**Kick-off: six-axis small industrial arm**

A rental firm wants a small six-axis arm to hire out, on its own pedestals, to factories that need one for a few weeks. The arms will be moved often, set up by strangers and knocked about. We plan for 300 a year. It is a mid-priced product: cost matters, but a failed hire costs the firm more than a dearer part.

**Work**
- Payload 5 kg, gripper included, centred 50 mm beyond the tool flange.
- Flange reach at least 720 mm from the vertical axis.
- Base turn at least ±150°; shoulder at least 90° forward and 60° back from upright; wrist bend at least ±100°.
- Base, shoulder and elbow at least 220°/s; wrist axes at least 330°/s.
- Repeatability ±0.1 mm.
- Two shifts a day, with an overhaul no more than once in 4,000 hours.

**Handling and surroundings**
- At most 40 kg, for two people to lift.
- Workshop dust and light oil mist; no wash-down.
- No cable or hose outside the arm between pedestal and forearm.
- The arm must not drop when power fails.
- It must know its position after four months in store without power.
- The firm's own workshop must be able to change motors, wearing parts and wiring with hand tools.

**Interfaces**
- Pedestal top 240 mm square; connections may overhang at the rear. Four M10 bolts on a 172 mm square. Two 6 mm dowels 188 mm apart, front to back, on a line 62 mm left of centre.
- Tool flange to ISO 9409-1-31.5-4-M5.
- A separate cabinet, not part of this job, drives six 220 V AC servo axes.
- Two 4 mm air lines and 24 V tool signals must reach the forearm.

**Making**
We machine, assemble and test in house. Outside firms offer mouldings, sheet metal, forgings, extrusions, castings of every kind, printing, gear cutting, springs, heat treatment and coatings.

The designer's answer:

**Holding 5 kg at full stretch**

1. **Link lengths.** The shoulder stands 75 mm ahead of the base axis and the upper arm is 310 mm. The forearm is 340 mm long and offset by 88 mm, so elbow to wrist is √(340² + 88²) = 351 mm. The flange is 75 mm further on. Reach is 75 + 310 + 351 + 75 = 811 mm, so at the required 720 mm the elbow is still bent and the arm still steers well.

2. **Load cases.** Stretched level, the load's centre is 310 + 351 + 75 + 50 = 786 mm from the shoulder: 5 × 9.81 × 0.786 = 39 N m. With the arm's own weight I estimate 96 N m at the shoulder (J2) and 41 N m at the elbow (J3). Wrist bend (J5) sees 5 × 9.81 × 0.125 = 6.1 N m, about 6.5 with the wrist.

3. **Gears without play.** One arcminute of play at the base is 811 × 0.00029 = 0.24 mm at the flange, more than the whole repeatability budget. Ordinary planetary gears lose on that, so all six axes get strain wave gears. On J1 to J5 the gear's own crossed roller bearing carries the joint, helped on J2, J3 and J5 by a second bearing opposite.

| Axis | Motor | Gear | Needed at rest, N m | Rated / peak, N m | Brake at joint, N m |
|---|---|---|---|---|---|
| J1 base | 400 W | 32, 80:1 | 0 | 76 / 228 | 104 |
| J2 shoulder | 400 W | 32, 120:1 | 96 | 115 / 345 | 157 |
| J3 elbow | 200 W | 20, 100:1 | 41 | 48 / 107 | 130 |
| J4 forearm roll | 100 W | 17, 80:1 | 6.5 | 18 / 43 | 26 |
| J5 wrist bend | 100 W | 14, 80:1 | 6.5 | 7.8 / 23 | 26 |
| J6 flange | 50 W | 14, 50:1 | 0 | 5.4 / 16 | 16 |

   J2's rating is motor torque × ratio × efficiency: 1.27 × 121 × 0.75 = 115 N m. A 100:1 gear would give 1.27 × 101 × 0.75 = 96 N m and leave nothing in hand. J1 carries no weight but swings about 8 kg m², nearly half of it payload. Its 228 N m gives 28 rad/s², or 220°/s in about 0.14 s, before the rotor's own inertia.

**A fork with two hollow cheeks**

4. **Fork or single side.** A one-sided upper arm is simpler, and the J2 gear's bearing could carry it. But J1's peak of 228 N m then tilts that bearing alone, and all its give shows at the tool. I choose a fork with the gear at one cheek and a 6818 bearing at the other, about 96 mm apart. The right cheek also houses the J3 belt and the left one the wiring.

5. **Motors close to the base.** J2's motor lies on its own axis inside the turret. J3's lies between the cheeks, 121 mm along the arm from the shoulder, and drives the elbow by belt. At the elbow its 1.3 kg would cost another 1.3 × 9.81 × 0.189 = 2.4 N m at J2.

6. **Wrist.** The J6 motor is 82 mm long, but wrist centre to flange is only 75 mm. So the J5 and J6 motors lie in the forearm. Belts run to the wrist, and a pair of mitre gears turns J6's drive forward. Their play is divided by 50 at the flange. Nothing electric crosses J5. The price is that bending J5 also turns J6, which the controller must correct.

**Fourteen leads and tubes past spinning shafts**

7. **Through J1.** A motor on the base axis would block the wiring. It stands 57.5 mm in front instead, with a 1:1 belt to a hollow shaft. An acetal tube fixed to the turret, 23 mm in bore, keeps the 16.7 mm bundle off that shaft.

8. **Round J2.** The motor fills this axis. Twelve leads and tubes are laced into a flat band 42.5 mm wide and coiled like a clock spring round a printed drum. The coil's tightest bend has a radius of about 43 mm, over ten diameters of the thickest lead. An outside loop would be simpler but would be torn off on hire.

9. **Through J3 and J4.** The bundle enters the elbow through a hollow trunnion and runs forward through J4's hollow shaft.

**Taking knocks at 300 a year**

10. **Cast links.** The upper arm from solid would start as 214 × 172 × 466 mm, or 46 kg, most of it chips. Die-casting tools don't pay at 300 a year. Sand-cast A356 gives the five larger links as closed, cored shells with walls of about 4.5 to 6 mm. Each link has about 1.2° of draft and 2 mm of machining stock on its main seats.

11. **Covers.** These are A356 castings too, over 1 mm nitrile gaskets squeezed to 0.8 mm. Their M3 screws need one hex key.

12. **Sealing.** Lip seals, sealed bearings and O-rings hold the gears' grease. An oiled felt ring fills the turning seam at the base.

13. **Position and power loss.** Every motor has a brake and a multi-turn absolute encoder. A 1.2 Ah cell behind the connector plate feeds the encoders' memory at 0.3 mA: 1.2 / 0.0003 = 4,000 h.

**How the pieces are made**

- Links, covers and rear cap: A356, sand-cast, machined and painted. Bearing and gear seats are cut after casting.
- Gear covers, cartridges and pulleys: 6061-T6, turned. Pulley teeth are milled, so each toothed length has an open end for the cutter.
- Shafts, sleeve, trunnion, nose and flange: C45, turned or ground, then blackened.
- J4 output plate: C45, milled and nickel-plated.
- Motor plates: S235, laser-cut, with slots giving 1.5 mm of belt adjustment each way.
- Brackets, pulley guard and bearing retainers: DC01 sheet. Connector, bottom and oval plates: 5052.
- J1 guide tube and J4 tube mouth: turned acetal. J2 drum, clamp and liner: printed ASA, since such shapes don't repay a mould.
- Bought: motors, gears, mitre gears, bearings, belts, seals, sockets, air fittings and screws.

**Order of assembly**

1. Build the J1 and J2 gears into the turret, lower it on the base and screw the J1 gear from below. Fit the J1 pulley, motor and belt through the bottom.
2. Slide the fork over the shoulder, shifted 3.5 mm aside to clear the gear, then move it on to the gear's pilot. Fit the sleeve.
3. Coil the wiring band, then fit the J2 motor, drum and clamp through the sleeve.
4. Build the elbow with its J4 gear, slide it between the cheeks, and fit trunnion, cartridge and J3 motor.
5. Fit the J4 motor from the rear, then the forearm, the bench-built wrist and its two motors.
6. Tension the belts, connect the remaining wiring, set the zeros and close the covers.

For service, the J2 to J6 motors come out through the covers. The connector plate draws out on a wiring loop for a cell change.

J2's brake leaves with its motor, and J3's lets go as soon as its motor or belt is off, so the arm could fall on the fitter. The gauge pins that set the zeros are not meant to bear it. So the arm, bolted to its pedestal and with its tool off, is parked first: J2 right back at 75° and J3 fully folded at 166°. The forearm then lies level above the shoulder, and the arm's own weight presses both joints toward the rubber buffers on the upper arm, less than 1° away:

- J3 is pressed down by the forearm's own share, 41 − 5 × 9.81 × 0.476 = 18 N m.
- J2 carries 96 − 39 = 57 N m of the arm's own weight at full stretch. Parked, (57 − 18) × sin 75° − 18 = 20 N m still push it back.
- At levers of 151 and 76 mm these are about 120 and 260 N, at most 0.7 MPa on a pad of 400 mm².

The covers of both motors face sideways, clear of the folded forearm. If a motor is dead, the cabinet lifts its brake while two people lay the arm back. If the brake has seized, the arm must hang in a sling before anything is loosened. The buffers stop a fall but not a lift, so nobody moves the arm while either joint is free. J4 and J5 lose their brakes in the same way, so the tool comes off before their motors or belts too; that leaves only 6.5 − 6.1 = 0.4 N m.

**Check against the brief**

| Target | Verdict |
|---|---|
| 5 kg, 50 mm off the flange | Met for holding, on estimated masses; J3 is tightest, 41 of 48 N m. Two-shift duty is to be tested |
| Reach 720 mm | Met: 811 mm |
| Base ±150°, shoulder 90°/60°, wrist ±100° | Met: ±170°, 105°/75°, ±120° |
| 220 and 330°/s | To be tested; designed for at least 250 and 375°/s. J2's gear then turns at 5,040 rpm, which its supplier must confirm |
| ±0.1 mm | To be tested |
| 4,000 h between overhauls | To be tested, the wiring above all |
| 40 kg | To be weighed; estimate 30 to 35 kg |
| Dust and oil mist | To be tested |
| No outside cables | Met as far as the forearm |
| No drop on power failure | Met at rest: every brake exceeds its joint's load. Stopping from full speed is to be tested |
| Four months' memory | Met only with a fresh cell: 4,000 h against 2,900. Unpowered nights and journeys drain it too, so it must be changed before each long store, while the cabinet feeds the encoders |
| Workshop repair with hand tools | Met for the motors, though J1's needs the arm off its pedestal, and for the J3, J5 and J6 belts. For the J2 and J3 motors and the J3 belt the arm is parked on its buffers; a seized brake there calls for a sling as well. The J1 and J4 belts encircle the wiring, which must be drawn out first; that, a full change of wiring and a change of gears or seals are to be tested |
| Pedestal, dowels, tool flange | Met; the foot is 209 mm at its widest |
| Air and tool signals at the forearm | Met: two M5 air ports and a 12-pole outlet |
| Mid-priced | Not costed; castings, gears and motors must be quoted at 300 a year before release |

**Weak spots still open**

- The wiring twists hard: 170° in 275 mm at J1. I use loose cores without jackets and treat the harness as a wearing part. If it fails before 4,000 h, its free lengths must grow.
- J4 and J6 have software limits only. An overrun of J4 would wind up the wiring, so it needs a trailing stop that allows ±190°, which isn't in the model yet.
- Small shrinkage pores may remain in the turret, the elbow housing and some covers. First castings must be cut up, and the feeders or chills changed where pores show.

design.py (build123d, millimetres) builds the pieces and their assembly, and ends with product, the parts list, where each made piece names the folder of its shop programs. Its other words: bodies: what moves as one, the first standing still; joins: how the copies of a body hold; joints: a tree, each at 0 in the pose drawn; couples: gears, screws, belts and cables; cables: drawn only; order: each copy with the way it comes from, and how far; show: about six seconds of the product at work; stands: false if it is held, hung or bolted down; mounted: what a wall, door or bench holds; yearly: how many are made in a year; spec: the ratings, loads, sizes and flows of such a product; drives: what moves each axis; tools: tool points with their payload; tolerances: datums, sizes and fits that matter, by piece. Part 1 of 5:

FILE: design.py
"""Six-axis 5 kg servo arm: sand-cast aluminium links, strain wave gears, belts and harness inside."""

import math
from functools import cache
from typing import NamedTuple

from build123d import *


# ---------------------------------------------------------------- skeleton
SHOULDER_OFFSET, SHOULDER_HEIGHT = 75, 296
ARM_LENGTH, ELBOW_OFFSET, FOREARM_LENGTH, FLANGE_REACH = 310, 88, 340, 75
ARM_LEAN, FOREARM_RISE, WRIST_DROP = 37, 2, 10
J1_TURN, J4_TURN, J5_TURN, J6_TURN = 170, 190, 120, 360
J2_FORWARD, J2_BACK = 105, 75
J3_FOLD, J3_BACK = 166, 119  # from the straight arm

SHOULDER = Pos(-SHOULDER_OFFSET, 0, SHOULDER_HEIGHT)
ARM = SHOULDER * Rot(0, ARM_LEAN, 0)  # z runs from J2 to J3
ELBOW = ARM * Pos(0, 0, ARM_LENGTH) * Rot(0, FOREARM_RISE - ARM_LEAN, 0)  # -x runs toward the wrist
FOREARM = ELBOW * Pos(-FOREARM_LENGTH, 0, ELBOW_OFFSET)  # origin at the wrist centre
WRIST = FOREARM * Rot(0, -WRIST_DROP, 0)

# ---------------------------------------------------------------- shop standards
STOCK, DRAFT, LEAD = 2, 1.2, 0.5  # machining stock, degrees of draft, lead-in chamfer
EDGE_BREAK = 0.3  # on the links' cut edges that a hand meets; covers and plates are tumbled
GASKET, GASKET_GAP = 1, 0.8  # as cut, and as squeezed
SEAM = 0.5  # gap round a cover
SLIP = (0.03, 0.05)  # comes off a spigot's diameter, up to 30 and over it
REGISTER = 0.01  # the same for the pilots that centre a gear and its input shaft
TIGHT, DRIVE_FIT = 0.02, 0.06  # interference of press fits on ground parts, and between turned ones
PITCH = {3: 0.5, 4: 0.7, 5: 0.8, 6: 1, 8: 1.25}
CLEAR = {3: 3.4, 4: 4.5, 5: 5.5}
DRILL_POINT = 140
NEAR, FAR = -1, 1  # the robot's left and right: -y and +y


def facing(origin, normal, x=None):
    """A face's plane; its z points out of the metal."""
    return Plane(origin, x or ((0, 1, 0) if normal[0] else (1, 0, 0)), normal)


def flank(side, y, x=0, z=0):
    """A face that looks sideways, at y from the middle; u is x, and v is z on the near side, -z on the far side."""
    return facing((x, side * y, z), (0, side, 0))


def seen(side, spots):
    """Side-view points (x, z) as (u, v) of a flank."""
    return [(x, -side * z) for x, z in spots]


def polar(r, angle):
    return (r * math.cos(math.radians(angle)), r * math.sin(math.radians(angle)))


def circle_of(d, count, start=None):
    return [polar(d / 2, (180 / count if start is None else start) + 360 * k / count) for k in range(count)]


def corners_of(u, v, at=(0, 0)):
    return [(at[0] + a * u, at[1] + b * v) for a, b in ((1, 1), (-1, 1), (-1, -1), (1, -1))]


def outline(*corners):
    """A face on XY through corners (u, v) or (u, v, radius)."""
    points, ends = [Vector(*c[:2]) for c in corners], []
    for k, (p, corner) in enumerate(zip(points, corners)):
        if len(corner) == 2:
            ends.append((p, None, p))
            continue
        a, b = (points[k - 1] - p).normalized(), (points[(k + 1) % len(points)] - p).normalized()
        half = math.acos(a.dot(b)) / 2
        run, bulge = corner[2] / math.tan(half), corner[2] * (1 / math.sin(half) - 1)
        ends.append((p + a * run, p + (a + b).normalized() * bulge, p + b * run))
    edges = []
    for (start, middle, end), following in zip(ends, ends[1:] + ends[:1]):
        if middle is not None:
            edges.append(Edge.make_three_point_arc(start, middle, end))
        if (following[0] - end).length > 1e-6:
            edges.append(Edge.make_line(end, following[0]))
    face = Face(Wire(edges))
    return face if face.normal_at().Z > 0 else -face


def oblong(u0, u1, v0, v1, r=0):
    return outline(*[(u, v, r) if r else (u, v) for u, v in ((u0, v0), (u1, v0), (u1, v1), (u0, v1))])


def disc(d, at=(0, 0)):
    return Face(Wire.make_circle(d / 2, Plane((*at, 0))))


def broken(*corners):
    """Corners (r, z) or (r, z, chamfer) of a turned section, with the chamfers drawn out."""
    points, out = [Vector(*c[:2]) for c in corners], []
    for k, (p, corner) in enumerate(zip(points, corners)):
        near = [p + (q - p).normalized() * corner[2] for q in (points[k - 1], points[(k + 1) % len(points)])] if corner[2:] else [p]
        out += [(round(q.X, 4), round(q.Y, 4)) for q in near]
    return out


def half_section(corners):
    """What is revolved about Z."""
    return Plane.XZ * outline(*corners)


def across(profile, y0, y1):
    """A side-view profile as a prism from y0 to y1."""
    return Solid.extrude(Plane.XZ.offset(-y0) * profile, (0, y1 - y0, 0))


def tapered(profile, y0, y1, draft=DRAFT):
    """The same, narrowing from y0 to y1."""
    face = Plane.XZ.offset(-y0) * profile
    return Solid.extrude_taper(face if y1 < y0 else -face, (0, y1 - y0, 0), draft)


def drafted(profile, half, draft=DRAFT, edge=0):
    """A side-view profile at the parting y = 0, drawn out to both sides with draft; edge rounds its two rims."""
    with BuildPart() as body:
        add([tapered(profile, 0, side * half, draft) for side in (NEAR, FAR)])
        if edge:
            fillet([e for e in body.edges() if abs(e.center().Y) > half - 0.01], edge)
    return body.part


def peg(on, d0, d1, z0, z1, at=(0, 0)):
    """A cylinder or cone along a plane's z."""
    base = Plane(on.from_local_coords((*at, z0)), on.x_dir, on.z_dir)
    return Solid.make_cylinder(d0 / 2, z1 - z0, base) if d0 == d1 else Solid.make_cone(d0 / 2, d1 / 2, z1 - z0, base)


def spun(on, at, corners):
    return Solid.revolve(half_section(corners), 360, Axis.Z).moved(on.location * Pos(*at))


# ---------------------------------------------------------------- machined features; design and programs share them
class Drilled(NamedTuple):
    name: str
    on: Plane
    spots: list
    d: float
    depth: float  # at full diameter
    reamed: bool = False

    def metal(self):
        d, deep = (self.d - 0.2, self.depth + 1) if self.reamed else (self.d, self.depth)
        step = [(self.d / 2, -self.depth), (d / 2, -self.depth)] if self.reamed else []
        return [spun(self.on, at, [(0, 0), (self.d / 2, 0), *step, (d / 2, -deep), (0, -deep - point_of(d))]) for at in self.spots]


class Tapped(NamedTuple):
    name: str
    on: Plane
    spots: list
    d: int
    depth: float  # of the thread

    @property
    def core(self):
        return round(self.d - PITCH[self.d], 1)

    @property
    def drilled(self):
        return self.depth + 2 * PITCH[self.d]

    def metal(self):
        r, c = self.d / 2, self.core / 2
        return [spun(self.on, at, [(0, 0), (r, 0), (r, -self.depth), (c, -self.depth), (c, -self.drilled), (0, -self.drilled - point_of(self.core))]) for at in self.spots]


class Bored(NamedTuple):
    """A round seat, recess or spot face, from its mouth down to a flat floor."""
    name: str
    on: Plane
    d: float
    depth: float
    open_d: float = 0  # what is hollow there already
    fit: bool = False  # H7, with a lead-in
    spots: list = [(0, 0)]
    boss: float = 0  # diameter of what is left standing in its middle

    def metal(self):
        r, left = self.d / 2, self.boss / 2
        mouth = [(r + LEAD, 0), (r, -LEAD)] if self.fit else [(r, 0)]
        return [spun(self.on, at, [(left, 0), *mouth, (r, -self.depth), (left, -self.depth)]) for at in self.spots]


class BackBored(NamedTuple):
    """A spigot's seat, or the land round it, on the inner face of a cheek; it is reached through the cheek's own bore."""
    name: str
    on: Plane  # its floor; z points through the cheek
    d: float
    depth: float
    through: float

    def metal(self):
        return [peg(self.on, self.d, self.d, -self.depth - STOCK, 0)]


class Faced(NamedTuple):
    """A flat cut over the box (u0, u1, v0, v1); with a corner radius it is a pocket."""
    name: str
    on: Plane  # the finished face
    box: tuple
    stock: float
    corner: float = 0

    def metal(self):
        return [Solid.extrude(self.on * oblong(*self.box, self.corner), self.on.z_dir * self.stock)]


def point_of(d):
    return d / 2 / math.tan(math.radians(DRILL_POINT / 2))


def through(d, wall):
    """The depth of thread that takes a tap clear through a wall."""
    return wall + 2 * PITCH[d] + 0.5


def machine(features):
    """Cuts the features from the part being built: faces and seats one by one, then all holes."""
    holes = [f for f in features if isinstance(f, (Drilled, Tapped))]
    for feature in features:
        if feature not in holes:
            add(feature.metal(), mode=Mode.SUBTRACT)
    if holes:
        add([solid for f in holes for solid in f.metal()], mode=Mode.SUBTRACT)


def top(z):
    return facing((0, 0, z), (0, 0, 1))


def under(z):
    return facing((0, 0, z), (0, 0, -1))


# ---------------------------------------------------------------- catalogue sizes of the drives
class Gear(NamedTuple):
    """A housed strain wave gear of the hat type. Its z runs from the flexspline's brim at -length to the rigid ring's face at 0."""
    size: int
    outer: float
    inner: float
    length: float
    height: float  # of the outer ring
    outer_circle: float
    outer_count: int
    inner_circle: float
    inner_count: int
    screw: int
    cup: float
    cam: float  # width of the wave generator
    face_ring: float  # bore of the O-ring in the rigid ring's face
    grams: int

    @property
    def outer_holes(self):
        return circle_of(self.outer_circle, self.outer_count)

    @property
    def inner_holes(self):
        return circle_of(self.inner_circle, self.inner_count)

    @property
    def brim_ring(self):
        return self.inner + 4


G32 = Gear(32, 142, 110, 42, 28, 132, 12, 100, 16, 5, 81, 14, 88, 2500)
G20 = Gear(20, 90, 70, 28.5, 21.5, 84, 12, 62, 16, 3, 51, 8.5, 53, 810)
G17 = Gear(17, 80, 60, 26.5, 18.5, 74, 12, 54, 16, 3, 43, 7.5, 45, 570)
G14 = Gear(14, 70, 50, 23.5, 16, 64, 8, 44, 8, 3, 35, 6.5, 37, 410)
CORD, CORD_GROOVE = 1, (1.4, 0.8)  # O-rings in the gears' faces; the groove's width and depth


class Motor(NamedTuple):
    """An AC servo motor. Its flange's face is z = 0 and its shaft points up; the plugs stand on its +x side."""
    watts: int
    frame: int
    stator: float
    brake: float
    encoder: float
    grams: int
    spigot: float
    circle: float
    screw: int
    flange: float
    shaft: float
    shaft_length: float

    @property
    def holes(self):
        return circle_of(self.circle, 4)

    @property
    def length(self):
        return self.stator + self.brake + self.encoder


FRAME_60, FRAME_40 = (50, 70, 5, 7, 14, 30), (30, 46, 3, 5, 8, 25)
M400 = Motor(400, 60, 68, 30, 20, 1700, *FRAME_60)
M200 = Motor(200, 60, 50, 30, 20, 1300, *FRAME_60)
M100 = Motor(100, 40, 48, 26, 18, 650, *FRAME_40)
M50 = Motor(50, 40, 38, 26, 18, 530, *FRAME_40)
PLUG = (8, 12, 10)  # height, width, length
KEY, KEY_PROUD, KEYWAY = 5, 2, 2.3  # DIN 6885 on a 14 or 15 mm shaft
LOW_KEY, LOW_KEY_PROUD, LOW_KEYWAY = 3, 1.1, 1.2  # DIN 6885-3 on the hollow J1 shaft
FLAT = 0.5  # depth of a set screw's flat


class Toothed(NamedTuple):
    """An HTD belt drive, 1:1."""
    pitch: int
    teeth: int
    line: float  # from the pulley's rim to the belt's cords
    groove: float  # diameter of a groove's round root
    depth: float
    tip: float  # radius on a tooth's corners
    width: float  # of the belt
    back: float
    flange: float
    hub: float  # length of the pulley before its first flange
    rim: float  # thickness of a flange
    collar: float  # diameter on which the second flange is pressed

    @property
    def outside(self):
        return self.pitch * self.teeth / math.pi - 2 * self.line

    @property
    def teeth_from(self):
        return self.hub + self.rim

    @property
    def teeth_to(self):
        return self.teeth_from + self.width + 1

    @property
    def length(self):
        return self.teeth_to + self.rim

    def centres(self, belt):
        return (belt - self.pitch * self.teeth) / 2

    def gap(self):
        """One groove, on +x: a round root, flared flanks and rounded tips that run out past the rim."""
        r, flare = self.outside / 2, math.radians(GROOVE_FLARE)
        apex = r - self.depth + self.groove / 2 * (1 - 1 / math.sin(flare))
        half = (r - apex) * math.tan(flare)
        u, wide = math.sqrt(r * r - half * half) - 0.1 * self.tip, half + 1.2 * self.tip
        side = [((u, (u - apex) * math.tan(flare), self.tip)), (u + 0.15 * self.tip, wide), (r + 2, wide)]
        return outline((apex, 0, self.groove / 2), *[(a, -b, *rest) for a, b, *rest in side], *side[::-1])


GROOVE_FLARE = 8
HTD5 = Toothed(5, 30, 0.57, 3.1, 2.2, 0.5, 10, 1.7, 53, 6.5, 1.5, 36)
HTD3 = Toothed(3, 34, 0.38, 1.8, 1.3, 0.3, 6, 1.2, 36, 0.5, 1, 24)
J1_BELT, J3_BELT, J4_BELT, J5_BELT, J6_BELT = 265, 530, 180, 348, 258
SLOT_TRAVEL = 1.5  # each way, to tension a belt


class Bearing(NamedTuple):
    name: str
    bore: float
    outside: float
    width: float
    flange: float = 0
    seals: str = "2RS"

    @property
    def land(self):
        """Outside diameter of the inner ring."""
        return self.bore + 0.32 * (self.outside - self.bore)

    @property
    def housing(self):
        """The bore that the outer ring is pressed into; small rings bear less squeeze, and the largest needs more to stay tight when warm."""
        return self.outside - (2 * TIGHT if self.outside > 100 else TIGHT if self.outside > 35 else TIGHT / 2)

    @property
    def journal(self):
        """The shaft that the inner ring is pressed on."""
        return self.bore + (TIGHT / 2 if self.bore > 10 else TIGHT / 4)

    @property
    def sliding_housing(self):
        """G7: the outer ring goes in by hand, and can float."""
        return self.outside + TIGHT

    @property
    def sliding_journal(self):
        """g6: the same for the inner ring."""
        return self.bore - TIGHT


B6818, B6808, B6807, B6806 = Bearing("6818", 90, 115, 13), Bearing("6808", 40, 52, 7), Bearing("6807", 35, 47, 7), Bearing("6806", 30, 42, 7)
B6805, B6703, B608 = Bearing("6805", 25, 37, 7, seals="2RZ"), Bearing("6703", 17, 23, 4), Bearing("608", 8, 22, 7, seals="")  # the 6805's seals don't rub; an open 608 runs in a gear's grease
SEALED_608 = B608._replace(seals="2RS")  # it closes the J5 gear's grease room toward the belt
B6002, F688 = Bearing("6002", 15, 32, 9), Bearing("F688", 8, 16, 5, 18)
CROSSED = Bearing("crossed roller", 40, 51, 5)
BEARING_FLANGE = 1.1
J1_WAVE, J4_WAVE = (40, 46, 1.5, 3), (30, 36, 1, 2.5)  # wave washers behind the floating bearings: bore, outside, fitted and free height
LIP_SEAL, J1_LIP_SEAL, FLANGE_SEAL = (28, 38, 5), (40, 52, 7), (40, 47, 4)
END_COVER = (85, 10)  # its bore passes the J2 wave generator, which is 80.2 over its long axis
NIP = 0.2  # a clamp on a bearing's ring stands so far clear of its own seat
LAND = 4  # machined width round a gear's spigot
ZERO_PIN = 5  # a gauge pin through a cheek into its lug sets that joint's zero
EARTH_DEPTH = 8.3  # of the M4 thread under an earth lug

# ---------------------------------------------------------------- base
FOOT, FOOT_HEIGHT, FOOT_CORNER, FOOT_HOLES, FOOT_HOLE = 205, 18, 16, 172, 12  # four M10 bolts
FOOT_RELIEF, RELIEF_DEPTH = 106, 2
FOOT_SPOT, FOOT_SPOT_DEPTH = 20, 1
FOOT_PINS, FOOT_PIN = [(-94, 62), (94, 62)], 6  # dowel holes in the underside
BARREL_R, FLARE_R, FLARE_FROM, BASE_TOP, BASE_WALL, BASE_BLEND = 102, 109, 155, 187, 5, 6
BOX_BACK, BOX_FLOOR, BOX_EAVE, BOX_SLOPE = 133, 5, 105, 15
BOX_HALF, BOX_WALL = 55, 6
LUG_X, LUG_R, LUG_FROM, LUG_TOP = 116, 9, 173, 190
DECK_UNDER, DECK_TOP, J1_FACE, DECK_FLAT = 157, 169, 167, 154
BASE_MOUTH_R, BOTTOM_D, BOTTOM_SEAT, BOTTOM_PLATE = 86, 194, 5 + GASKET_GAP, 2
BOTTOM_HOLES = circle_of(183, 6, 15)
J1_BEARING, J1_LIP_Z, J1_LIP_BOSS = 158.5, DECK_UNDER - J1_LIP_SEAL[2], 59  # a lip seal in a boss under the bearing keeps the gear's grease off the belt
J1_MOTOR = (-HTD5.centres(J1_BELT), 0, 125)
J1_PLATE = 5
PILLAR = DECK_UNDER - J1_MOTOR[2] - J1_PLATE
PILLARS = [(x, side * y) for x, y in ((-46, 42), (-16, 60)) for side in (NEAR, FAR)]
BRACKET_TURN, BRACKET_HOLES, BASE_EARTH = 45, [(64, 20), (64, 31)], (60, -28)  # the bracket is turned aside, to make room for the connector plate's service loop
CONNECTOR_PLATE = 3
BOX_MIDDLE = (BOX_FLOOR + BOX_EAVE) / 2
BOX_SCREWS = corners_of(BOX_HALF - 7, (BOX_EAVE - BOX_FLOOR) / 2 - 7)

# ---------------------------------------------------------------- turret
TURRET_BOTTOM, DOME_EDGE, DOME_TOP = 188.8, 247, 259
SLOPE_THROUGH, SLOPE_ANGLE, SLOPE_EDGE, SLOPE_BLEND = (17, 307), 40, 20, 9
SLOPE_HALF = 43
SHOULDER_LUG_R, SHOULDER_LUG_HALF, SCOOP_R, SCOOP_EDGE = 77, 62, 86, 6
TAB_TIP, TAB_FROM, TAB_TO, TAB_HALF = -122, 191.5, 214, 8
PAD_AT, PAD_SIZE, PAD_FACE, PAD_PLATE, PAD_HOLES = (17, 213), (52, 29), 109.5, 2, [(-16, 0), (16, 0)]
TURRET_WALL, J1_COVER, J1_SEAT_WALL, J1_SEAT_BORE = 6, 4, 9, 110
J1_SEAT = J1_FACE + G32.length + J1_COVER
J2_FACE, J2_ADAPTER, J2_SEAT_WALL = 70, 8, 10
J2_SEAT = J2_FACE - G32.length - J2_ADAPTER
J2_IDLER, J2_RETAINER, J2_RETAINER_HOLES = 60, (108, 136, 1.5), circle_of(126, 6, 0)  # the idler bearing's outer face; bore, outside and thickness of the ring that clamps it
J2_ZERO, J3_ZERO = (0, -62.5), (0, 42)  # pin holes, in line when the arm stands upright and the forearm level

# ---------------------------------------------------------------- upper arm
ARM_HALF, ARM_HALF_ELBOW, ARM_WALL = 107, 97, 4.5
ARM_REACH = ARM_HALF + 9  # how far the core's prints stand out
# Outlines from the parting out to the face: depth under the face, radius at J2, radius at J3, radius of the front, radius of the back
ARM_SKIN = [(None, 84.5, 71.5, 1500, 350), (30, 83, 70, 1500, 350), (20, 80, 69, 2200, 355), (0, 57, 42, 950, 450)]
ARM_ROOM = [(None, 79.5, 66.5, 1500, 355), (31, 78.5, 65.5, 1500, 355), (22, 75.5, 64.5, 2200, 360), (ARM_WALL, 55, 41.5, 1050, 435)]
ARM_CREASE = 8  # radius on both edges of the bevel
CHEEK_J2, CHEEK_J3, CHEEK_STEP = 68, 54, (58, 64)  # inner faces of the fork
BRIDGE = [(-102, 135), (-62.5, 56, 5), (-14, 72, 16), (36, 119.5, 5), (36, 137, 5), (-10, 159.5, 20), (-44, 161.5, 110), (-74.3, 179), (-79.5, 158), (-110, 158)]
BRIDGE_BLEND = 2.5
FOLD_RELIEF_R, FOLD_RELIEF_FROM = 76.5, 158  # a hollow in which the folded forearm can roll: its radius, and where it begins ahead of J3
LUG_RELIEF_R = SHOULDER_LUG_R + 3.5
DOME_RELIEF = [(38, 55), (110, 55), (110, 112), (56, 88)]  # passes the turret's dome when J2 leans back
SHOULDER_SEAM_R, SHOULDER_SEAT, SHOULDER_OPENING = 76.5, 97, 102
ELBOW_SEAM_R, ELBOW_SEAT, ELBOW_OPENING = 59.5, 89.5, 73
BELT_SEAM, LEDGE = 74, 8
DISH_R, DISH_FLOOR, DISH_BANK = 42, 105, 11
SHOULDER_AXIS, ELBOW_AXIS = 11.5, 9  # the covers follow the bow of the arm
SHOULDER_SCREWS = [polar(55, SHOULDER_AXIS - 90 + 45 * k) for k in (-2.5, -1.5, -0.5, 0.5, 1.5, 2.5)]
ELBOW_SCREWS = [(x, ARM_LENGTH + z) for x, z in (polar(r, 90 - ELBOW_AXIS + 45 * k) for r, k in ((46, -2.5), (42, -1.5), (42, -0.5), (42, 0.5), (42, 1.5), (46, 2.5)))]
BELT_SCREWS = [*ELBOW_SCREWS, (-58, 224), (28, 224), (-66, 158), (29, 158), (-70, 94), (39, 94)]
ARM_BOSSES, BOSS_D, BOSS_FACE = [(-54, 270), (37, 251)], 15, 98
J2_WEB, J2_IDLER_WEB, J2_SLEEVE_D, J2_SLEEVE_FLANGE = 80, 74, 90, 101
J2_SLEEVE_HOLES = circle_of(96, 8)
DUCT_CIRCLE, DUCT_SCREWS, CLAMP_SCREWS = 95, (0, 180, 270), (45, 135)  # in the sleeve's flange, by their angles
DUCT_HOLES, CLAMP_HOLES = [[polar(DUCT_CIRCLE / 2, angle) for angle in angles] for angles in (DUCT_SCREWS, CLAMP_SCREWS)]
J2_CLOCK = -SHOULDER_AXIS  # the J2 gear's ring is turned so that its screws fall between the cover's
J2_RING_HOLES = circle_of(G32.inner_circle, G32.inner_count, 180 / G32.inner_count + J2_CLOCK)
J3_FACE, J3_WEB, J3_IDLER_WEB, J3_TRUNNION_D, J3_TRUNNION_FLANGE = 56, 63, 61, 38, 54
J3_TRUNNION_HOLES = circle_of(46, 6)
J3_MOTOR_X, J3_MOTOR_Y, J3_PLATE = -20, 67, 5
J3_BELT_ANGLE = math.degrees(math.asin(-J3_MOTOR_X / HTD5.centres(J3_BELT)))
J3_MOTOR_Z = ARM_LENGTH - HTD5.centres(J3_BELT) * math.cos(math.radians(J3_BELT_ANGLE))
J3_MOTOR = flank(FAR, J3_MOTOR_Y, J3_MOTOR_X, J3_MOTOR_Z).rotated((0, J3_BELT_ANGLE, 0))  # its -v points at J3
J3_PLATE_HOLES = [(-14, -41), (14, -41), (-38, -14), (-38, 14)]  # the first two lie between the belt's strands
PLATE_NOTCH = [(-68, 100, 4), (-50, 90), (-50, 172), (-68, 142, 12)]  # lets the J3 motor plate through its window
ARM_CLIP, ARM_EARTH, ARM_CLIP_FACE = (-17, 272), (17, 277), 66

# ---------------------------------------------------------------- elbow housing
ELBOW_FRONT, ELBOW_REAR, ELBOW_FLOOR, ELBOW_ROOF, ELBOW_ROOF_REAR, ELBOW_CORNER = -160, 53, 44, 132, 127.5, 12
ELBOW_HALF, ELBOW_CROWN, ELBOW_WALL = 46.5, 5, 4.5
ELBOW_LUG_R, ELBOW_LUG_HALF, GUSSET_HALF = 53, 48, 45
GUSSET = [(-155, 70, 10), (-155, 46, 10), (-110, 46, 80), (-42, -12, 20), (52.5, -12, 20), (52.5, 70, 10)]
TOP_PADS, TOP_PAD_SIZE, TOP_PAD_HOLES = [(-57, 134), (39, 132)], (26, 64), 36  # x and top face
CAP_END = 97
# Sections of the rear cap: x, and how far sides, roof and floor have drawn in, corner radius
CAP_SKIN = [(ELBOW_REAR, 0, 0, 0, 12), (66, 0.6, 1.2, 0.5, 13), (79, 1.8, 3.6, 2, 15), (88, 4.5, 8, 5.5, 17), (94, 10, 15, 12, 18), (CAP_END, 19, 25, 22, 14)]
CAP_SCREWS, CHIN_SCREWS = [(side * 20, 120.5) for side in (NEAR, FAR)], [(y, 4.5) for y in (-30, 10)]
CHIN_FLOOR, CHIN, WINDOW_FLOOR = -2, 6, 10  # the rear opening goes on down between the cheeks, under a flat chin of the cap, so that the J4 motor comes out straight
J3_COVER, J3_SEAT_WALL = 3, 8.5
J3_SEAT = J3_FACE - G20.length - J3_COVER
J4_FACE, J4_COVER, J4_SEAT_WALL = -162.5, 3, 9
J4_SEAT = J4_FACE + G17.length + J4_COVER
J4_MOTOR_X, J4_MOTOR_Y, WRIST_PLATE = 20, -6, 3
J4_MOTOR_Z = ELBOW_OFFSET - math.sqrt(HTD3.centres(J4_BELT) ** 2 - J4_MOTOR_Y ** 2)
J4_PLATE_HOLES = [(side * 34, z) for z in (61, 71) for side in (NEAR, FAR)]
TAIL_X, TAIL_PLATE, TAIL_HALF = 24, 9, 39
TAIL_HOLES, TAIL_PINS = corners_of(34, 9, (0, 8)), [(-34, 8), (34, 8)]  # about the J4 axis
J4_PULLEY_X = 33.7
GUARD_Y, GUARD_HOLES = -25.5, [(-16, 23), (-4, 23)]  # a sheet between the J4 pulley and the harness
TIE_X, TIE_Z, TIE_STRAP, BUNDLE = 56, 61, (3.6, 1), 12.6  # where the harness is tied to it
ELBOW_EARTH = (24, 1)  # on the tail plate

# ---------------------------------------------------------------- forearm and wrist
J4_PLATE, J4_PLATE_SIZE, J4_PLATE_CORNER = 6.5, (100, 88), (12, 9)
J4_SPIGOT, J4_SPIGOT_DEPTH = 64, 1.5
FOREARM_R, FOREARM_REAR, SLOT_END = 46.5, 172.5, 47
FOREARM_HALF, FOREARM_COVER_HALF, FOREARM_WALL, FOREARM_BACK, SLOT_HALF = 55, 65, 4.5, 10, 38
FOREARM_BEVEL = 10.5
FOREARM_SCREWS = [(-41.5, 0), *[(x, side * 41.5) for x in (41, 165.5) for side in (-1, 1)]]
FOREARM_BOLTS, FOREARM_PIN = corners_of(43, 28), [(43, 0)]
NOTCH_R, NOTCH_ANGLE = 33, J5_TURN + 3  # room for the nose at the ends of J5's travel
OUTLET_X, AIR_PAD_X, AIR_PAD_SIZE, AIR_PAD_TOP, AIR_PORTS = 131, 89, (22, 84), 53, 28
OUTLET_HOLES = corners_of(14.5, 12)
RAIL_FACE, RAIL_FROM, WRIST_MOTOR_HOLES = 34, 29, corners_of(13, 33.5)
J5_MOTOR_X, J6_MOTOR_X = HTD3.centres(J5_BELT), HTD3.centres(J6_BELT)
J5_FACE, J5_WEB, J5_COVER, WRIST_BORE, WRIST_FLANGE, WRIST_PULLEY = 39.5, 44, 2, 35, 2.5, 50.5
WRIST_BEARING = J5_WEB + WRIST_FLANGE + BEARING_FLANGE  # the outer face of the bearing behind each driven pulley
FOREARM_EARTH = (126, 35)  # on the far rail
J5_SEAT = J5_FACE - G14.length - J5_COVER
J6_CROSS_HOLES = circle_of(G14.inner_circle, 4)
HUB_R, HUB_HALF, MITRE_ROOM, MITRE_FLOOR = 38.5, 33.5, 38, -11.5
NOSE_D, NOSE_FROM, NOSE_TO, NOSE_CAP = 62, 50, 68, 2.5  # along J6 from the wrist centre
NOSE_HOLES = circle_of(56.5, 8, 0)
J6_FLOOR, J6_RING, J6_BOSS = 36.5, (39, 45), (59, 62.5)
J6_PILOT, NOSE_PILOT = (38, 2), 50.5  # the rigid ring is centred in the nose by its own spigot; the nose is centred in the wrist, where the ring has air
J6_RING_HOLES, J6_BOSS_HOLES, J6_BOSS_D = circle_of(G14.inner_circle, 6), circle_of(17, 6), 23
RETAINER, RETAINER_HOLES = 1.2, [(-14.3, 0), (14.3, 0)]
MITRE_TEETH, MITRE_MODULE, MITRE_BACK, MITRE_SCREW = 20, 1, 22.5, 16
FLANGE_D, FLANGE_RECESS, FLANGE_RECESS_DEPTH, FLANGE_CIRCLE = 40, 20, 4, 31.5  # ISO 9409-1-31.5-4-M5
TOOL_HOLES, TOOL_PIN = circle_of(FLANGE_CIRCLE, 4, 0), [polar(FLANGE_CIRCLE / 2, 45)]

# Each drive's own frame, in that of the link which it is screwed to
J1_AXIS = under(J1_FACE)
J2_AXIS = flank(FAR, J2_FACE)
J3_AXIS = flank(FAR, J3_FACE)
J4_AXIS = facing((J4_FACE, 0, ELBOW_OFFSET), (-1, 0, 0))
J5_AXIS = flank(NEAR, J5_FACE)
J6_AXIS = facing((0, 0, 0), (-1, 0, 0), (0, 0, 1))


# ================================================================ cast links
# Each has a body (what the pattern forms), a room (what the cores form) and a list of what is machined.
def lengthwise(profile, x0, x1):
    """A profile (y, z) as a prism along x."""
    return Solid.extrude(Plane.YZ.offset(x0) * profile, (x1 - x0, 0, 0))


def inset(profile, by):
    return Face(profile.outer_wire().offset_2d(-by))


# ---------------------------------------------------------------- base
def box_profile(wall=0, back=BOX_BACK + STOCK + 1):
    roof = lambda x: BOX_EAVE + 1 - wall + (BOX_BACK - x) * math.tan(math.radians(BOX_SLOPE))
    return outline((70, BOX_FLOOR - 1 + wall), (back, BOX_FLOOR - 1 + wall), (back, roof(back)), (70, roof(70)))


@cache
def base_body():
    lean = FOOT / 2 * math.tan(math.radians(DRAFT))
    with BuildPart() as foot:
        add(drafted(oblong(-FOOT / 2 - lean, FOOT / 2 + lean, -STOCK - lean, FOOT_HEIGHT + lean), FOOT / 2))
        fillet([e for e in foot.edges() if abs(e.center().Y) > 100 and abs(e.center().X) > 100], FOOT_CORNER)
    with BuildPart() as box:
        add(drafted(box_profile(), BOX_HALF))
        fillet([e for e in box.edges() if abs(e.center().Y) > BOX_HALF - 0.1 and e.center().Z > 100], 3)
    with BuildPart() as lug:
        add(drafted(oblong(95, LUG_X + LUG_R, LUG_FROM, LUG_TOP + STOCK), LUG_R + 1))
        fillet([e for e in lug.edges() if abs(e.center().Y) > LUG_R and e.center().X > LUG_X + 5], 5)
    with BuildPart() as root:
        toe = BARREL_R + BASE_BLEND + 1
        revolve(half_section([(0, 5), (toe, 5), (toe, FOOT_HEIGHT - 0.2), (BARREL_R, FOOT_HEIGHT - 0.2, BASE_BLEND), (BARREL_R, 30), (0, 30)]), Axis.Z)
        add(drafted(oblong(-FOOT / 2 - lean, FOOT / 2 + lean, 0, 40), FOOT / 2), mode=Mode.INTERSECT)
    with BuildPart() as body:
        revolve(half_section([(0, 0), (BARREL_R, 0), (BARREL_R, FLARE_FROM + 5, 90), (FLARE_R, BASE_TOP - 2), (FLARE_R, BASE_TOP + STOCK), (0, BASE_TOP + STOCK + 3)]), Axis.Z)
        add(box.part)
        fillet([e for e in body.edges(Select.NEW) if e.center().Z > FOOT_HEIGHT], BASE_BLEND)
        add([foot.part, root.part, lug.part])
    return body.part


@cache
def base_room():
    r, hole, flat, boss = BARREL_R - BASE_WALL, B6808.outside / 2 - 5, DECK_FLAT / 2, J1_LIP_BOSS / 2 + STOCK
    with BuildPart() as passage:
        add(across(box_profile(BOX_WALL + 1, BOX_BACK + STOCK + 2), -BOX_HALF + BOX_WALL, BOX_HALF - BOX_WALL))
        add(Solid.make_box(60, 200, 16, Plane((60, -100, 0))) & peg(Plane.XY, 2 * BARREL_R, 2 * BARREL_R, 0, 16), mode=Mode.SUBTRACT)
        for y, z in BOX_SCREWS:
            corner = oblong(*sorted((y - math.copysign(6, y), 1.3 * y)), *sorted((BOX_MIDDLE + z - math.copysign(6, z), BOX_MIDDLE + 1.6 * z)), 5)
            add(lengthwise(corner, BOX_BACK - 15, BOX_BACK + 5), mode=Mode.SUBTRACT)
    with BuildPart() as room:
        revolve(half_section([(0, -5), (BASE_MOUTH_R, -5), (BASE_MOUTH_R, 15, 4), (r, 24, 8), (r, DECK_UNDER + 3, 10), (flat + 2, DECK_UNDER + 3, 4), (flat - 3, DECK_UNDER - STOCK, 4),
                              (boss + 1, DECK_UNDER - STOCK, 3), (boss, J1_LIP_Z - STOCK), (hole, J1_LIP_Z - STOCK), (hole, DECK_TOP), (BARREL_R - 4, DECK_TOP, 4), (BARREL_R - 2, BASE_TOP + 8), (0, BASE_TOP + 8)]), Axis.Z)
        add(passage.part)
    return room.part


BOX_FACE = facing((BOX_BACK, 0, BOX_MIDDLE), (1, 0, 0))
BASE_CUTS = [
    Faced("foot", under(0), (-108, 108, -106, 106), STOCK + 3),
    Faced("relief across", under(RELIEF_DEPTH), (-FOOT_RELIEF / 2, FOOT_RELIEF / 2, -106, 106), RELIEF_DEPTH),
    Faced("relief along", under(RELIEF_DEPTH), (-108, 108, -FOOT_RELIEF / 2, FOOT_RELIEF / 2), RELIEF_DEPTH),
    Bored("seat of the bottom plate", under(0), BOTTOM_D + 1, BOTTOM_SEAT, 2 * BASE_MOUTH_R),
    Bored("underside of the deck", under(J1_LIP_Z - STOCK - 1), DECK_FLAT, J1_LIP_SEAL[2] + STOCK + 1, boss=J1_LIP_BOSS),
    Bored("seal boss", under(J1_LIP_Z - STOCK - 1), J1_LIP_BOSS + 2, STOCK + 1, 42),
    Bored("J1 lip seal", under(J1_LIP_Z), J1_LIP_SEAL[1], J1_LIP_SEAL[2], 42, True),
    Tapped("bottom plate", under(BOTTOM_SEAT), BOTTOM_HOLES, 4, 6.7),
    Drilled("foot bolts", under(0), corners_of(FOOT_HOLES / 2, FOOT_HOLES / 2), FOOT_HOLE, FOOT_HEIGHT + 2),
    Drilled("foot dowels", under(0), FOOT_PINS, FOOT_PIN, 10, True),
    Bored("rim", top(BASE_TOP + 6), 2 * FLARE_R + 2, 6, 194),
    Bored("stop lug", top(LUG_TOP + 3), 32, 3, spots=[(LUG_X, 0)]),
    Bored("bolt seats", top(FOOT_HEIGHT + 3), FOOT_SPOT, 3 + FOOT_SPOT_DEPTH, spots=corners_of(FOOT_HOLES / 2, FOOT_HOLES / 2)),
    Bored("J1 spigot", top(DECK_TOP), G32.inner, DECK_TOP - J1_FACE, 42, True),
    Bored("J1 lower bearing", top(J1_FACE), B6808.sliding_housing, J1_FACE - J1_BEARING, 42, True),
    Bored("shaft passage", top(J1_BEARING), B6808.outside - 4, 3, 42),
    Drilled("J1 ring screws", top(J1_FACE), G32.inner_holes, CLEAR[G32.screw], J1_FACE - DECK_UNDER + 1),
    Tapped("motor pillars", top(DECK_TOP), PILLARS, 5, through(5, DECK_TOP - DECK_UNDER)),
    Tapped("cable bracket", top(DECK_TOP).rotated((0, 0, BRACKET_TURN)), BRACKET_HOLES, 5, through(5, DECK_TOP - DECK_UNDER)),
    Tapped("earth", top(DECK_TOP), [BASE_EARTH], 4, through(4, DECK_TOP - DECK_UNDER)),
    Tapped("stop screw", top(LUG_TOP), [(LUG_X, 0)], 6, 12),
    Faced("connector face", BOX_FACE, (-58, 58, -54, 54), STOCK + 2),
    Tapped("connector plate", BOX_FACE, BOX_SCREWS, 4, 9),
]


def make_base():
    with BuildPart() as base:
        add(base_body())
        add(base_room(), mode=Mode.SUBTRACT)
        machine(BASE_CUTS)
    return base.part


# ---------------------------------------------------------------- turret
def at_shoulder(side, y):
    return flank(side, y, -SHOULDER_OFFSET, SHOULDER_HEIGHT)


def dome(wall=0, bottom=TURRET_BOTTOM - STOCK):
    r = FLARE_R - wall
    return half_section([(0, bottom), (r, bottom), (r, DOME_EDGE - 4 - wall, 19 - wall), (55, DOME_TOP - 3 - wall, 150), (0, DOME_TOP - wall)])


def slope(wall=0):
    """The support behind the shoulder: a ridge with rounded edges."""
    ridge = facing((SLOPE_THROUGH[0], 0, SLOPE_THROUGH[1]), (math.cos(math.radians(SLOPE_ANGLE)), 0, -math.sin(math.radians(SLOPE_ANGLE))))
    half, r = SLOPE_HALF - wall, SLOPE_EDGE - wall
    section = outline((-half, -90), (half, -90), (half, -wall - 0.5, r), (0, 0.5 - wall, 100), (-half, -wall - 0.5, r))
    with BuildPart() as support:
        extrude(ridge.offset(-75) * section, 190)
        add(drafted(outline((-60, 225), (100 - wall, 225), (100 - wall, 300), (22, 305 - wall), (-38, 339 - wall), (-60, 339 - wall)), 50), mode=Mode.INTERSECT)
        add(peg(Plane.XY, 2 * (FLARE_R - 4 - wall), 2 * (FLARE_R - 4 - wall), 220, 360), mode=Mode.INTERSECT)
    return support.part


def scoop(side, wall=0):
    """The hollow in which a cheek of the upper arm swings; it runs out along the arm's edges at both ends of J2's travel"""
    r, front, back = SCOOP_R + wall + 2, 270 + J2_FORWARD - 87, 316
    a, b = Vector(*polar(r, front)), Vector(*polar(r, back))
    ahead, behind = a + Vector(*polar(90, front - 90)), b + Vector(*polar(70, back + 75))
    edges = [Edge.make_three_point_arc(a, Vector(*polar(r, (front + back) / 2)), b), *Wire.make_polygon([b, behind, (behind.X, 40), (ahead.X, 40), ahead, a], close=False).edges()]
    return tapered(Pos(-SHOULDER_OFFSET, SHOULDER_HEIGHT) * Face(Wire(edges)), side * 125, side * (SHOULDER_LUG_HALF - wall))


@cache
def turret_body():
    length, height = PAD_SIZE
    pad = oblong(PAD_AT[0] - length / 2 - 1, PAD_AT[0] + length / 2 + 1, PAD_AT[1] - height / 2 - 1, PAD_AT[1] + height / 2 + 1, height / 2 + 0.9)
    with BuildPart() as body:
        revolve(dome(), Axis.Z)
        add([scoop(side) for side in (NEAR, FAR)], mode=Mode.SUBTRACT)
        fillet(body.edges(Select.NEW), SCOOP_EDGE)
        add(drafted(disc(2 * SHOULDER_LUG_R + 1, (-SHOULDER_OFFSET, SHOULDER_HEIGHT)), SHOULDER_LUG_HALF))
        add(slope())
        fillet([e for e in body.edges(Select.NEW) if e.center().X > 0 and e.center().Z < DOME_TOP], SLOPE_BLEND)
        add(drafted(outline((-100, TAB_FROM), (TAB_TIP, TAB_FROM, 2), (TAB_TIP, TAB_TO - 6, 8), (TAB_TIP + 9, TAB_TO + 2), (-100, TAB_TO + 6)), TAB_HALF))
        add(drafted(outline((-12, 245), (-8, 245), (10, 290, 4), (-12, 290)), SLOPE_HALF + 5))  # the blocks behind the shoulder
        add(tapered(pad, NEAR * 92, NEAR * (PAD_FACE + STOCK), DRAFT))
    return body.part


@cache
def turret_room():
    r, seat, deck = FLARE_R - TURRET_WALL, G32.outer / 2 - STOCK, J1_SEAT + J1_SEAT_WALL
    axis, barrel, inside = at_shoulder(FAR, 0), 2 * SHOULDER_LUG_R - 1, SHOULDER_LUG_R - TURRET_WALL
    bearing, idler, hole = J2_IDLER - B6818.width, B6818.outside / 2 - STOCK, J1_SEAT_BORE / 2
    with BuildPart() as room:
        revolve(dome(TURRET_WALL, TURRET_BOTTOM - 4), Axis.Z)
        add(slope(TURRET_WALL))
        add([scoop(side, TURRET_WALL) for side in (NEAR, FAR)], mode=Mode.SUBTRACT)
        revolve(half_section([(hole, J1_SEAT - STOCK), (seat, J1_SEAT - STOCK), (seat, 198), (seat + 8, 198), (seat + 9, J1_SEAT - 3, 4), (r + 2, J1_SEAT - 3), (r + 2, J1_SEAT + 3),
                              (seat + 14, J1_SEAT + 3, 6), (seat + 5, deck, 4), (hole, deck)]), Axis.Z, mode=Mode.SUBTRACT)
        add([peg(axis, barrel, barrel, J2_SEAT - J2_SEAT_WALL, 70), peg(axis, barrel, barrel, -70, 4 - bearing)], mode=Mode.SUBTRACT)
        web = oblong(-FLARE_R, -SHOULDER_OFFSET + 22, J1_SEAT, deck + 4)  # stands the barrel on the deck
        add([across(web, J2_SEAT - J2_SEAT_WALL, 70), across(web, -70, 4 - bearing)], mode=Mode.SUBTRACT)
        add(spun(axis, (0, 0), [(0, -SHOULDER_LUG_HALF - 1), (idler, -SHOULDER_LUG_HALF - 1), (idler, -bearing - STOCK), (53, -bearing - STOCK), (53, 4 - bearing), (62, 4 - bearing, 3), (66, -bearing - 3, 2), (inside, -bearing - 3, 2),
                                (inside, J2_SEAT - J2_SEAT_WALL, 4), (60, J2_SEAT - J2_SEAT_WALL), (60, J2_SEAT + STOCK), (seat, J2_SEAT + STOCK), (seat, SHOULDER_LUG_HALF + 1), (0, SHOULDER_LUG_HALF + 1)]))
    return room.part


PAD = flank(NEAR, PAD_FACE, *PAD_AT)
J1_BLIND_HOLE = G32.outer_holes[6]  # it lies under the J2 gear's seat
TURRET_CUTS = [
    Bored("skirt", under(TURRET_BOTTOM - STOCK - 0.5), 2 * FLARE_R + 4, STOCK + 0.5, 200),
    Bored("J1 gear seat", under(198), G32.outer, J1_SEAT - 198, J1_SEAT_BORE, True),
    Tapped("J1 gear", under(J1_SEAT), [at for at in G32.outer_holes if at != J1_BLIND_HOLE], G32.screw, through(G32.screw, J1_SEAT_WALL)),
    Tapped("J1 gear, blind", under(J1_SEAT), [J1_BLIND_HOLE], G32.screw, J1_SEAT_WALL + 0.3),
    Bored("J2 gear seat", at_shoulder(FAR, SHOULDER_LUG_HALF), G32.outer, SHOULDER_LUG_HALF - J2_SEAT, 120, True),
    Tapped("J2 gear", at_shoulder(FAR, J2_SEAT), G32.outer_holes, G32.screw, through(G32.screw, J2_SEAT_WALL)),
    Bored("J2 retainer's recess", at_shoulder(NEAR, SHOULDER_LUG_HALF), J2_RETAINER[1] + 1, SHOULDER_LUG_HALF - J2_IDLER + NIP, 106),
    Bored("J2 idler bearing", at_shoulder(NEAR, J2_IDLER - NIP), B6818.housing, B6818.width - NIP, 106, True),
    Tapped("J2 retainer", at_shoulder(NEAR, J2_IDLER - NIP), J2_RETAINER_HOLES, 3, 7),
    Drilled("J2 zero pin", at_shoulder(NEAR, J2_IDLER - NIP), [J2_ZERO], ZERO_PIN, 5, True),
    *[Bored("J1 stop face", flank(side, TAB_HALF + 0.5, TAB_TIP + 5, TAB_FROM + 3.5), 12, 2.5) for side in (NEAR, FAR)],  # against the stop screw it sets J1's zero
    Faced("oval pad", PAD, (-30, 30, -18, 18), STOCK + 1),
    Tapped("oval plate", PAD, PAD_HOLES, 3, 7.5),
]


def make_turret():
    with BuildPart() as turret:
        add(turret_body())
        add(turret_room(), mode=Mode.SUBTRACT)
        machine(TURRET_CUTS)
    return turret.part


# ---------------------------------------------------------------- upper arm
def arm_outline(r0, r1, front, back):
    """The side view (x, z): rounds about J2 and J3, a bowed front and a hollow back."""
    j2, j3 = Vector(0, 0), Vector(0, ARM_LENGTH)

    def centre(a, b):
        z = (a * a - b * b + ARM_LENGTH ** 2) / (2 * ARM_LENGTH)
        return Vector(math.sqrt(a * a - z * z), z)

    def arc(c, r, p, q):
        return Edge.make_three_point_arc(p, c + ((p + q) / 2 - c).normalized() * r, q)

    f, b = centre(front - r0, front - r1), centre(back + r0, back + r1)
    b0, b1 = j2 + (b - j2).normalized() * r0, j3 + (b - j3).normalized() * r1
    f0, f1 = j2 - (f - j2).normalized() * r0, j3 - (f - j3).normalized() * r1
    return Face(Wire([Edge.make_three_point_arc(f0, (0, -r0), b0), arc(b, back, b0, b1), Edge.make_three_point_arc(b1, (0, ARM_LENGTH + r1), f1), arc(f, front, f1, f0)]))


def arm_level(side, depth):
    """A plane so far under the arm's side face, which leans in toward the elbow."""
    if depth is None:
        return Plane.XZ
    return Plane((0, side * (ARM_HALF - depth), 0), (1, 0, 0), (0, -ARM_LENGTH, -side * (ARM_HALF - ARM_HALF_ELBOW)))


def arm_loft(levels):
    rows = [(NEAR, level) for level in levels[:0:-1]] + [(FAR, level) for level in levels]
    return Solid.make_loft([(arm_level(side, level[0]) * arm_outline(*level[1:])).outer_wire() for side, level in rows], ruled=True)

@cache
def arm_skin():
    depth = lambda edge: abs(arm_level(math.copysign(1, edge.center().Y), 0).to_local_coords(edge @ 0.5).Z)
    with BuildPart() as skin:
        add(arm_loft(ARM_SKIN))
        fillet([e for e in skin.edges() if any(abs(depth(e) - level[0]) < 0.3 for level in ARM_SKIN[2:])], ARM_CREASE)
    return skin.part


def at_elbow(side, y):
    return flank(side, y, 0, ARM_LENGTH)


@cache
def fork_gap(wall=0):
    """All that lies between the cheeks, but for the bridge."""
    low, high = CHEEK_STEP
    half = [(CHEEK_J2 + wall, -130), (CHEEK_J2 + wall, low + wall / 2), (CHEEK_J3 + wall, high + 1.3 * wall), (CHEEK_J3 + wall, 430)]
    with BuildPart() as gap:
        add(lengthwise(outline(*half, *[(-y, z) for y, z in half[::-1]]), -105, 105))
        add(across(inset(outline(*BRIDGE), wall) if wall else outline(*BRIDGE), -80, 80), mode=Mode.SUBTRACT)
        if not wall:
            fillet([e for e in gap.edges(Select.NEW) if abs(e.center().Y) > 1], BRIDGE_BLEND)
        relief, wide = outline(*DOME_RELIEF), CHEEK_J2 + wall
        add([across(inset(relief, -wall) if wall else relief, -wide - 0.5, wide + 0.5), across(disc(2 * (LUG_RELIEF_R + wall)), -wide, wide)])
        folded = Plane(Pos(0, 0, ARM_LENGTH) * Rot(0, 90 - J3_FOLD, 0) * facing((0, 0, ELBOW_OFFSET), (-1, 0, 0)).location)
        add(peg(folded, 2 * (FOLD_RELIEF_R + wall), 2 * (FOLD_RELIEF_R + wall), FOLD_RELIEF_FROM - 3 * wall, FOREARM_LENGTH))  # the lip over it is solid
        if not wall:  # stock on the lands round the gears' spigots
            add([peg(at, g.inner + 2 * LAND - 1, g.inner + 2 * LAND - 2, -1, 1.5) for g, at in ((G32, flank(NEAR, -CHEEK_J2)), (G20, at_elbow(NEAR, -CHEEK_J3)))], mode=Mode.SUBTRACT)
    return gap.part


@cache
def belt_opening():
    with BuildSketch() as opening:
        add(arm_outline(63, ELBOW_OPENING / 2, 1150, 420))
        add(oblong(-100, 100, -100, BELT_SEAM + 7), mode=Mode.SUBTRACT)
        fillet(opening.vertices().sort_by(Axis.Y)[:2], 8)
    return opening.face()


def belt_window():
    with BuildSketch() as window:
        add([belt_opening(), outline(*PLATE_NOTCH)])
    return window.face()


def elbow_opening():
    with BuildSketch() as opening:
        add(disc(ELBOW_OPENING, (0, ARM_LENGTH)))
        add(oblong(-28, 26, ARM_LENGTH - 49, ARM_LENGTH, 14))
    return opening.face()


def arm_openings(reach):
    """The four windows under the covers; drawn further out they are the core's prints."""
    return [*[tapered(disc(SHOULDER_OPENING + 1), side * 84, side * reach) for side in (NEAR, FAR)], tapered(elbow_opening(), -78, -reach), tapered(belt_window(), 78, reach)]


@cache
def arm_body():
    """The fork as cast, still solid."""
    shoulder, elbow = SHOULDER_SEAT - GASKET_GAP + STOCK, ELBOW_SEAT - GASKET_GAP + STOCK
    with BuildPart() as body:
        add(arm_skin())
        add([peg(flank(side, shoulder), 2 * SHOULDER_SEAM_R - 5, 2 * SHOULDER_SEAM_R - 2, 0, 16) for side in (NEAR, FAR)], mode=Mode.SUBTRACT)
        add(peg(flank(NEAR, elbow, 0, ARM_LENGTH), 2 * ELBOW_SEAM_R - 5, 2 * ELBOW_SEAM_R - 2, 0, 16), mode=Mode.SUBTRACT)
        add(lengthwise(outline((elbow, BELT_SEAM + 2.5), (ARM_REACH, BELT_SEAM + 1.5), (ARM_REACH, 400), (elbow, 400)), -100, 100), mode=Mode.SUBTRACT)
        add([peg(flank(NEAR, BOSS_FACE), BOSS_D + 1, BOSS_D, -17, 1.6, at) for at in ARM_BOSSES])
    return body.part


@cache
def arm_room():
    j2, j3 = (lambda side: flank(side, 0)), (lambda side: flank(side, 0, 0, ARM_LENGTH))
    pad = outline((30, -48, 4), (-44, -48), (-66, -54), (-62, -30), (-62, 22, 4), (-33, 22, 4), (-33, -34, 4), (30, -34, 4))  # it runs on to the bridge's lip, which is fed through it
    with BuildPart() as room:
        add(arm_loft(ARM_ROOM))
        add(fork_gap(ARM_WALL), mode=Mode.SUBTRACT)
        # ledges that carry the covers
        add([peg(j2(side), 2 * (SHOULDER_SEAM_R + ARM_WALL), 2 * (SHOULDER_SEAM_R + ARM_WALL), SHOULDER_SEAT - LEDGE - 1, ARM_REACH) for side in (NEAR, FAR)], mode=Mode.SUBTRACT)
        add(peg(j3(NEAR), 2 * (ELBOW_SEAM_R + ARM_WALL), 2 * (ELBOW_SEAM_R + ARM_WALL), ELBOW_SEAT - LEDGE, ARM_REACH), mode=Mode.SUBTRACT)
        add(across(oblong(-100, 100, BELT_SEAM - 6, 400), ELBOW_SEAT - LEDGE, ARM_REACH), mode=Mode.SUBTRACT)
        add([peg(flank(NEAR, BOSS_FACE), 11, 12, -14, 0, at) for at in ARM_BOSSES], mode=Mode.SUBTRACT)
        add(arm_openings(ARM_REACH))
        add(across(oblong(-18, 12, ARM_LENGTH - 75, ARM_LENGTH - 40), -ELBOW_SEAT + 4.5, -75))  # the harness's lane under the ledge
        # hubs, the J3 motor's pad, and bosses for the harness clip, the earth lug and the zero pins
        add([peg(j2(FAR), 124, 116, CHEEK_J2 + 2, J2_WEB + STOCK), peg(j2(NEAR), 114, 106, CHEEK_J2 + 2, J2_IDLER_WEB + STOCK),
             peg(j3(FAR), 86, 76, CHEEK_J3 + 2, J3_WEB + STOCK), peg(j3(NEAR), 66, 58, CHEEK_J3 + 2, J3_IDLER_WEB + STOCK), Solid.extrude(J3_MOTOR.offset(STOCK) * pad, (0, -13.5, 0)),
             *[peg(flank(NEAR, 0), 16, 13, CHEEK_J3 + 2, ARM_CLIP_FACE + 1.6, at) for at in (ARM_CLIP, ARM_EARTH)],
             peg(j2(NEAR), 13, 13, CHEEK_J2 + 2, SHOULDER_SEAT - 4, J2_ZERO), peg(j3(NEAR), 10, 10, CHEEK_J3 + 2, ELBOW_SEAT - 4, J3_ZERO)], mode=Mode.SUBTRACT)
        add([peg(j2(FAR), END_COVER[0] - 4, END_COVER[0] - 4, CHEEK_J2 - 1.5, 85), peg(j2(NEAR), J2_SLEEVE_D - 4, J2_SLEEVE_D - 4, CHEEK_J2, 85),
             peg(j3(FAR), G20.cup - 4, G20.cup - 4, CHEEK_J3 - 1.5, 75), peg(j3(NEAR), J3_TRUNNION_D - 4, J3_TRUNNION_D - 4, CHEEK_J3, 75)])
    return room.part


ARM_CUTS = [
    *[Bored("shoulder cover seat", flank(side, SHOULDER_SEAT - GASKET_GAP + 12), 2 * SHOULDER_SEAM_R, 12, SHOULDER_OPENING - 2) for side in (NEAR, FAR)],
    *[Tapped("shoulder cover", flank(side, SHOULDER_SEAT - GASKET_GAP), seen(side, SHOULDER_SCREWS), 3, through(3, LEDGE + 0.2)) for side in (NEAR, FAR)],
    Faced("belt cover seat", flank(FAR, ELBOW_SEAT - GASKET_GAP), (-84, 64, -ARM_LENGTH - 60, -BELT_SEAM), 19),
    Tapped("belt cover", flank(FAR, ELBOW_SEAT - GASKET_GAP), seen(FAR, BELT_SCREWS), 3, through(3, LEDGE - GASKET_GAP)),
    Bored("J2 hub", flank(FAR, J2_WEB + STOCK + 1), G32.inner_circle, STOCK + 1, END_COVER[0] - 4),
    Bored("J2 screw heads", flank(FAR, SHOULDER_SEAT), 10, SHOULDER_SEAT - J2_WEB, spots=J2_RING_HOLES),
    Bored("J2 end cover", flank(FAR, J2_WEB), END_COVER[0], J2_WEB - CHEEK_J2 + 2, END_COVER[0] - 4, True),
    BackBored("J2 land", flank(FAR, CHEEK_J2), G32.inner + 2 * LAND, 0, END_COVER[0]),
    BackBored("J2 spigot", J2_AXIS, G32.inner, J2_FACE - CHEEK_J2, END_COVER[0]),
    Drilled("J2 ring screws", flank(FAR, J2_WEB), J2_RING_HOLES, CLEAR[G32.screw], J2_WEB - CHEEK_J2 + 2),
    Bored("J3 hub", at_elbow(FAR, J3_WEB + STOCK + 1), G20.inner + 1, STOCK + 1, G20.cup - 4),
    Bored("J3 cartridge", at_elbow(FAR, J3_WEB), G20.cup, J3_WEB - CHEEK_J3 + 2, G20.cup - 4, True),
    BackBored("J3 land", at_elbow(FAR, CHEEK_J3), G20.inner + 2 * LAND, 0, G20.cup),
    BackBored("J3 spigot", at_elbow(FAR, J3_FACE), G20.inner, J3_FACE - CHEEK_J3, G20.cup),
    Drilled("J3 ring screws", at_elbow(FAR, J3_WEB), G20.inner_holes, CLEAR[3], J3_WEB - CHEEK_J3 + 2),
    *[Faced("J3 motor pad", J3_MOTOR, box, STOCK + 1, 6.5) for box in ((-41, 32, -50, -22), (-45, -30, -30, 26))],
    Tapped("J3 motor plate", J3_MOTOR, J3_PLATE_HOLES, 4, 8.2),
    Bored("J3 motor screw heads", J3_MOTOR.offset(-M200.flange), 14, 3.5, spots=[(u, v) for u, v in M200.holes if u > 0]),
    Bored("elbow cover seat", at_elbow(NEAR, ELBOW_SEAT - GASKET_GAP + 12), 2 * ELBOW_SEAM_R, 12, ELBOW_OPENING - 2),
    Tapped("elbow cover", flank(NEAR, ELBOW_SEAT - GASKET_GAP), ELBOW_SCREWS, 3, through(3, LEDGE - GASKET_GAP)),
    Bored("accessory bosses", flank(NEAR, BOSS_FACE + 2), BOSS_D + 1, 2, spots=ARM_BOSSES),
    Tapped("accessory bosses", flank(NEAR, BOSS_FACE), ARM_BOSSES, 5, 9),
    Bored("J2 sleeve flange", flank(NEAR, J2_IDLER_WEB + STOCK + 1), J2_SLEEVE_FLANGE + 1, STOCK + 1, J2_SLEEVE_D - 4),
    Bored("J2 sleeve", flank(NEAR, J2_IDLER_WEB), J2_SLEEVE_D, J2_IDLER_WEB - CHEEK_J2 + 1, J2_SLEEVE_D - 4, True),
    Tapped("J2 sleeve", flank(NEAR, J2_IDLER_WEB), J2_SLEEVE_HOLES, 3, through(3, J2_IDLER_WEB - CHEEK_J2)),
    Bored("J3 trunnion flange", at_elbow(NEAR, J3_IDLER_WEB + STOCK + 1), J3_TRUNNION_FLANGE + 1, STOCK + 1, J3_TRUNNION_D - 4),
    Bored("J3 trunnion", at_elbow(NEAR, J3_IDLER_WEB), J3_TRUNNION_D, J3_IDLER_WEB - CHEEK_J3 + 1, J3_TRUNNION_D - 4, True),
    Tapped("J3 trunnion", at_elbow(NEAR, J3_IDLER_WEB), J3_TRUNNION_HOLES, 3, through(3, J3_IDLER_WEB - CHEEK_J3)),
    Bored("clip and earth bosses", flank(NEAR, ARM_CLIP_FACE + 2), 15, 2, spots=[ARM_CLIP, ARM_EARTH]),
    Tapped("clip and earth", flank(NEAR, ARM_CLIP_FACE), [ARM_CLIP, ARM_EARTH], 4, EARTH_DEPTH),
    Drilled("J2 zero pin", flank(NEAR, SHOULDER_SEAT - GASKET_GAP), [J2_ZERO], ZERO_PIN, SHOULDER_SEAT - CHEEK_J2 + 1, True),
    Drilled("J3 zero pin", at_elbow(NEAR, ELBOW_SEAT - GASKET_GAP), [J3_ZERO], ZERO_PIN, ELBOW_SEAT - CHEEK_J3 + 1, True),
]
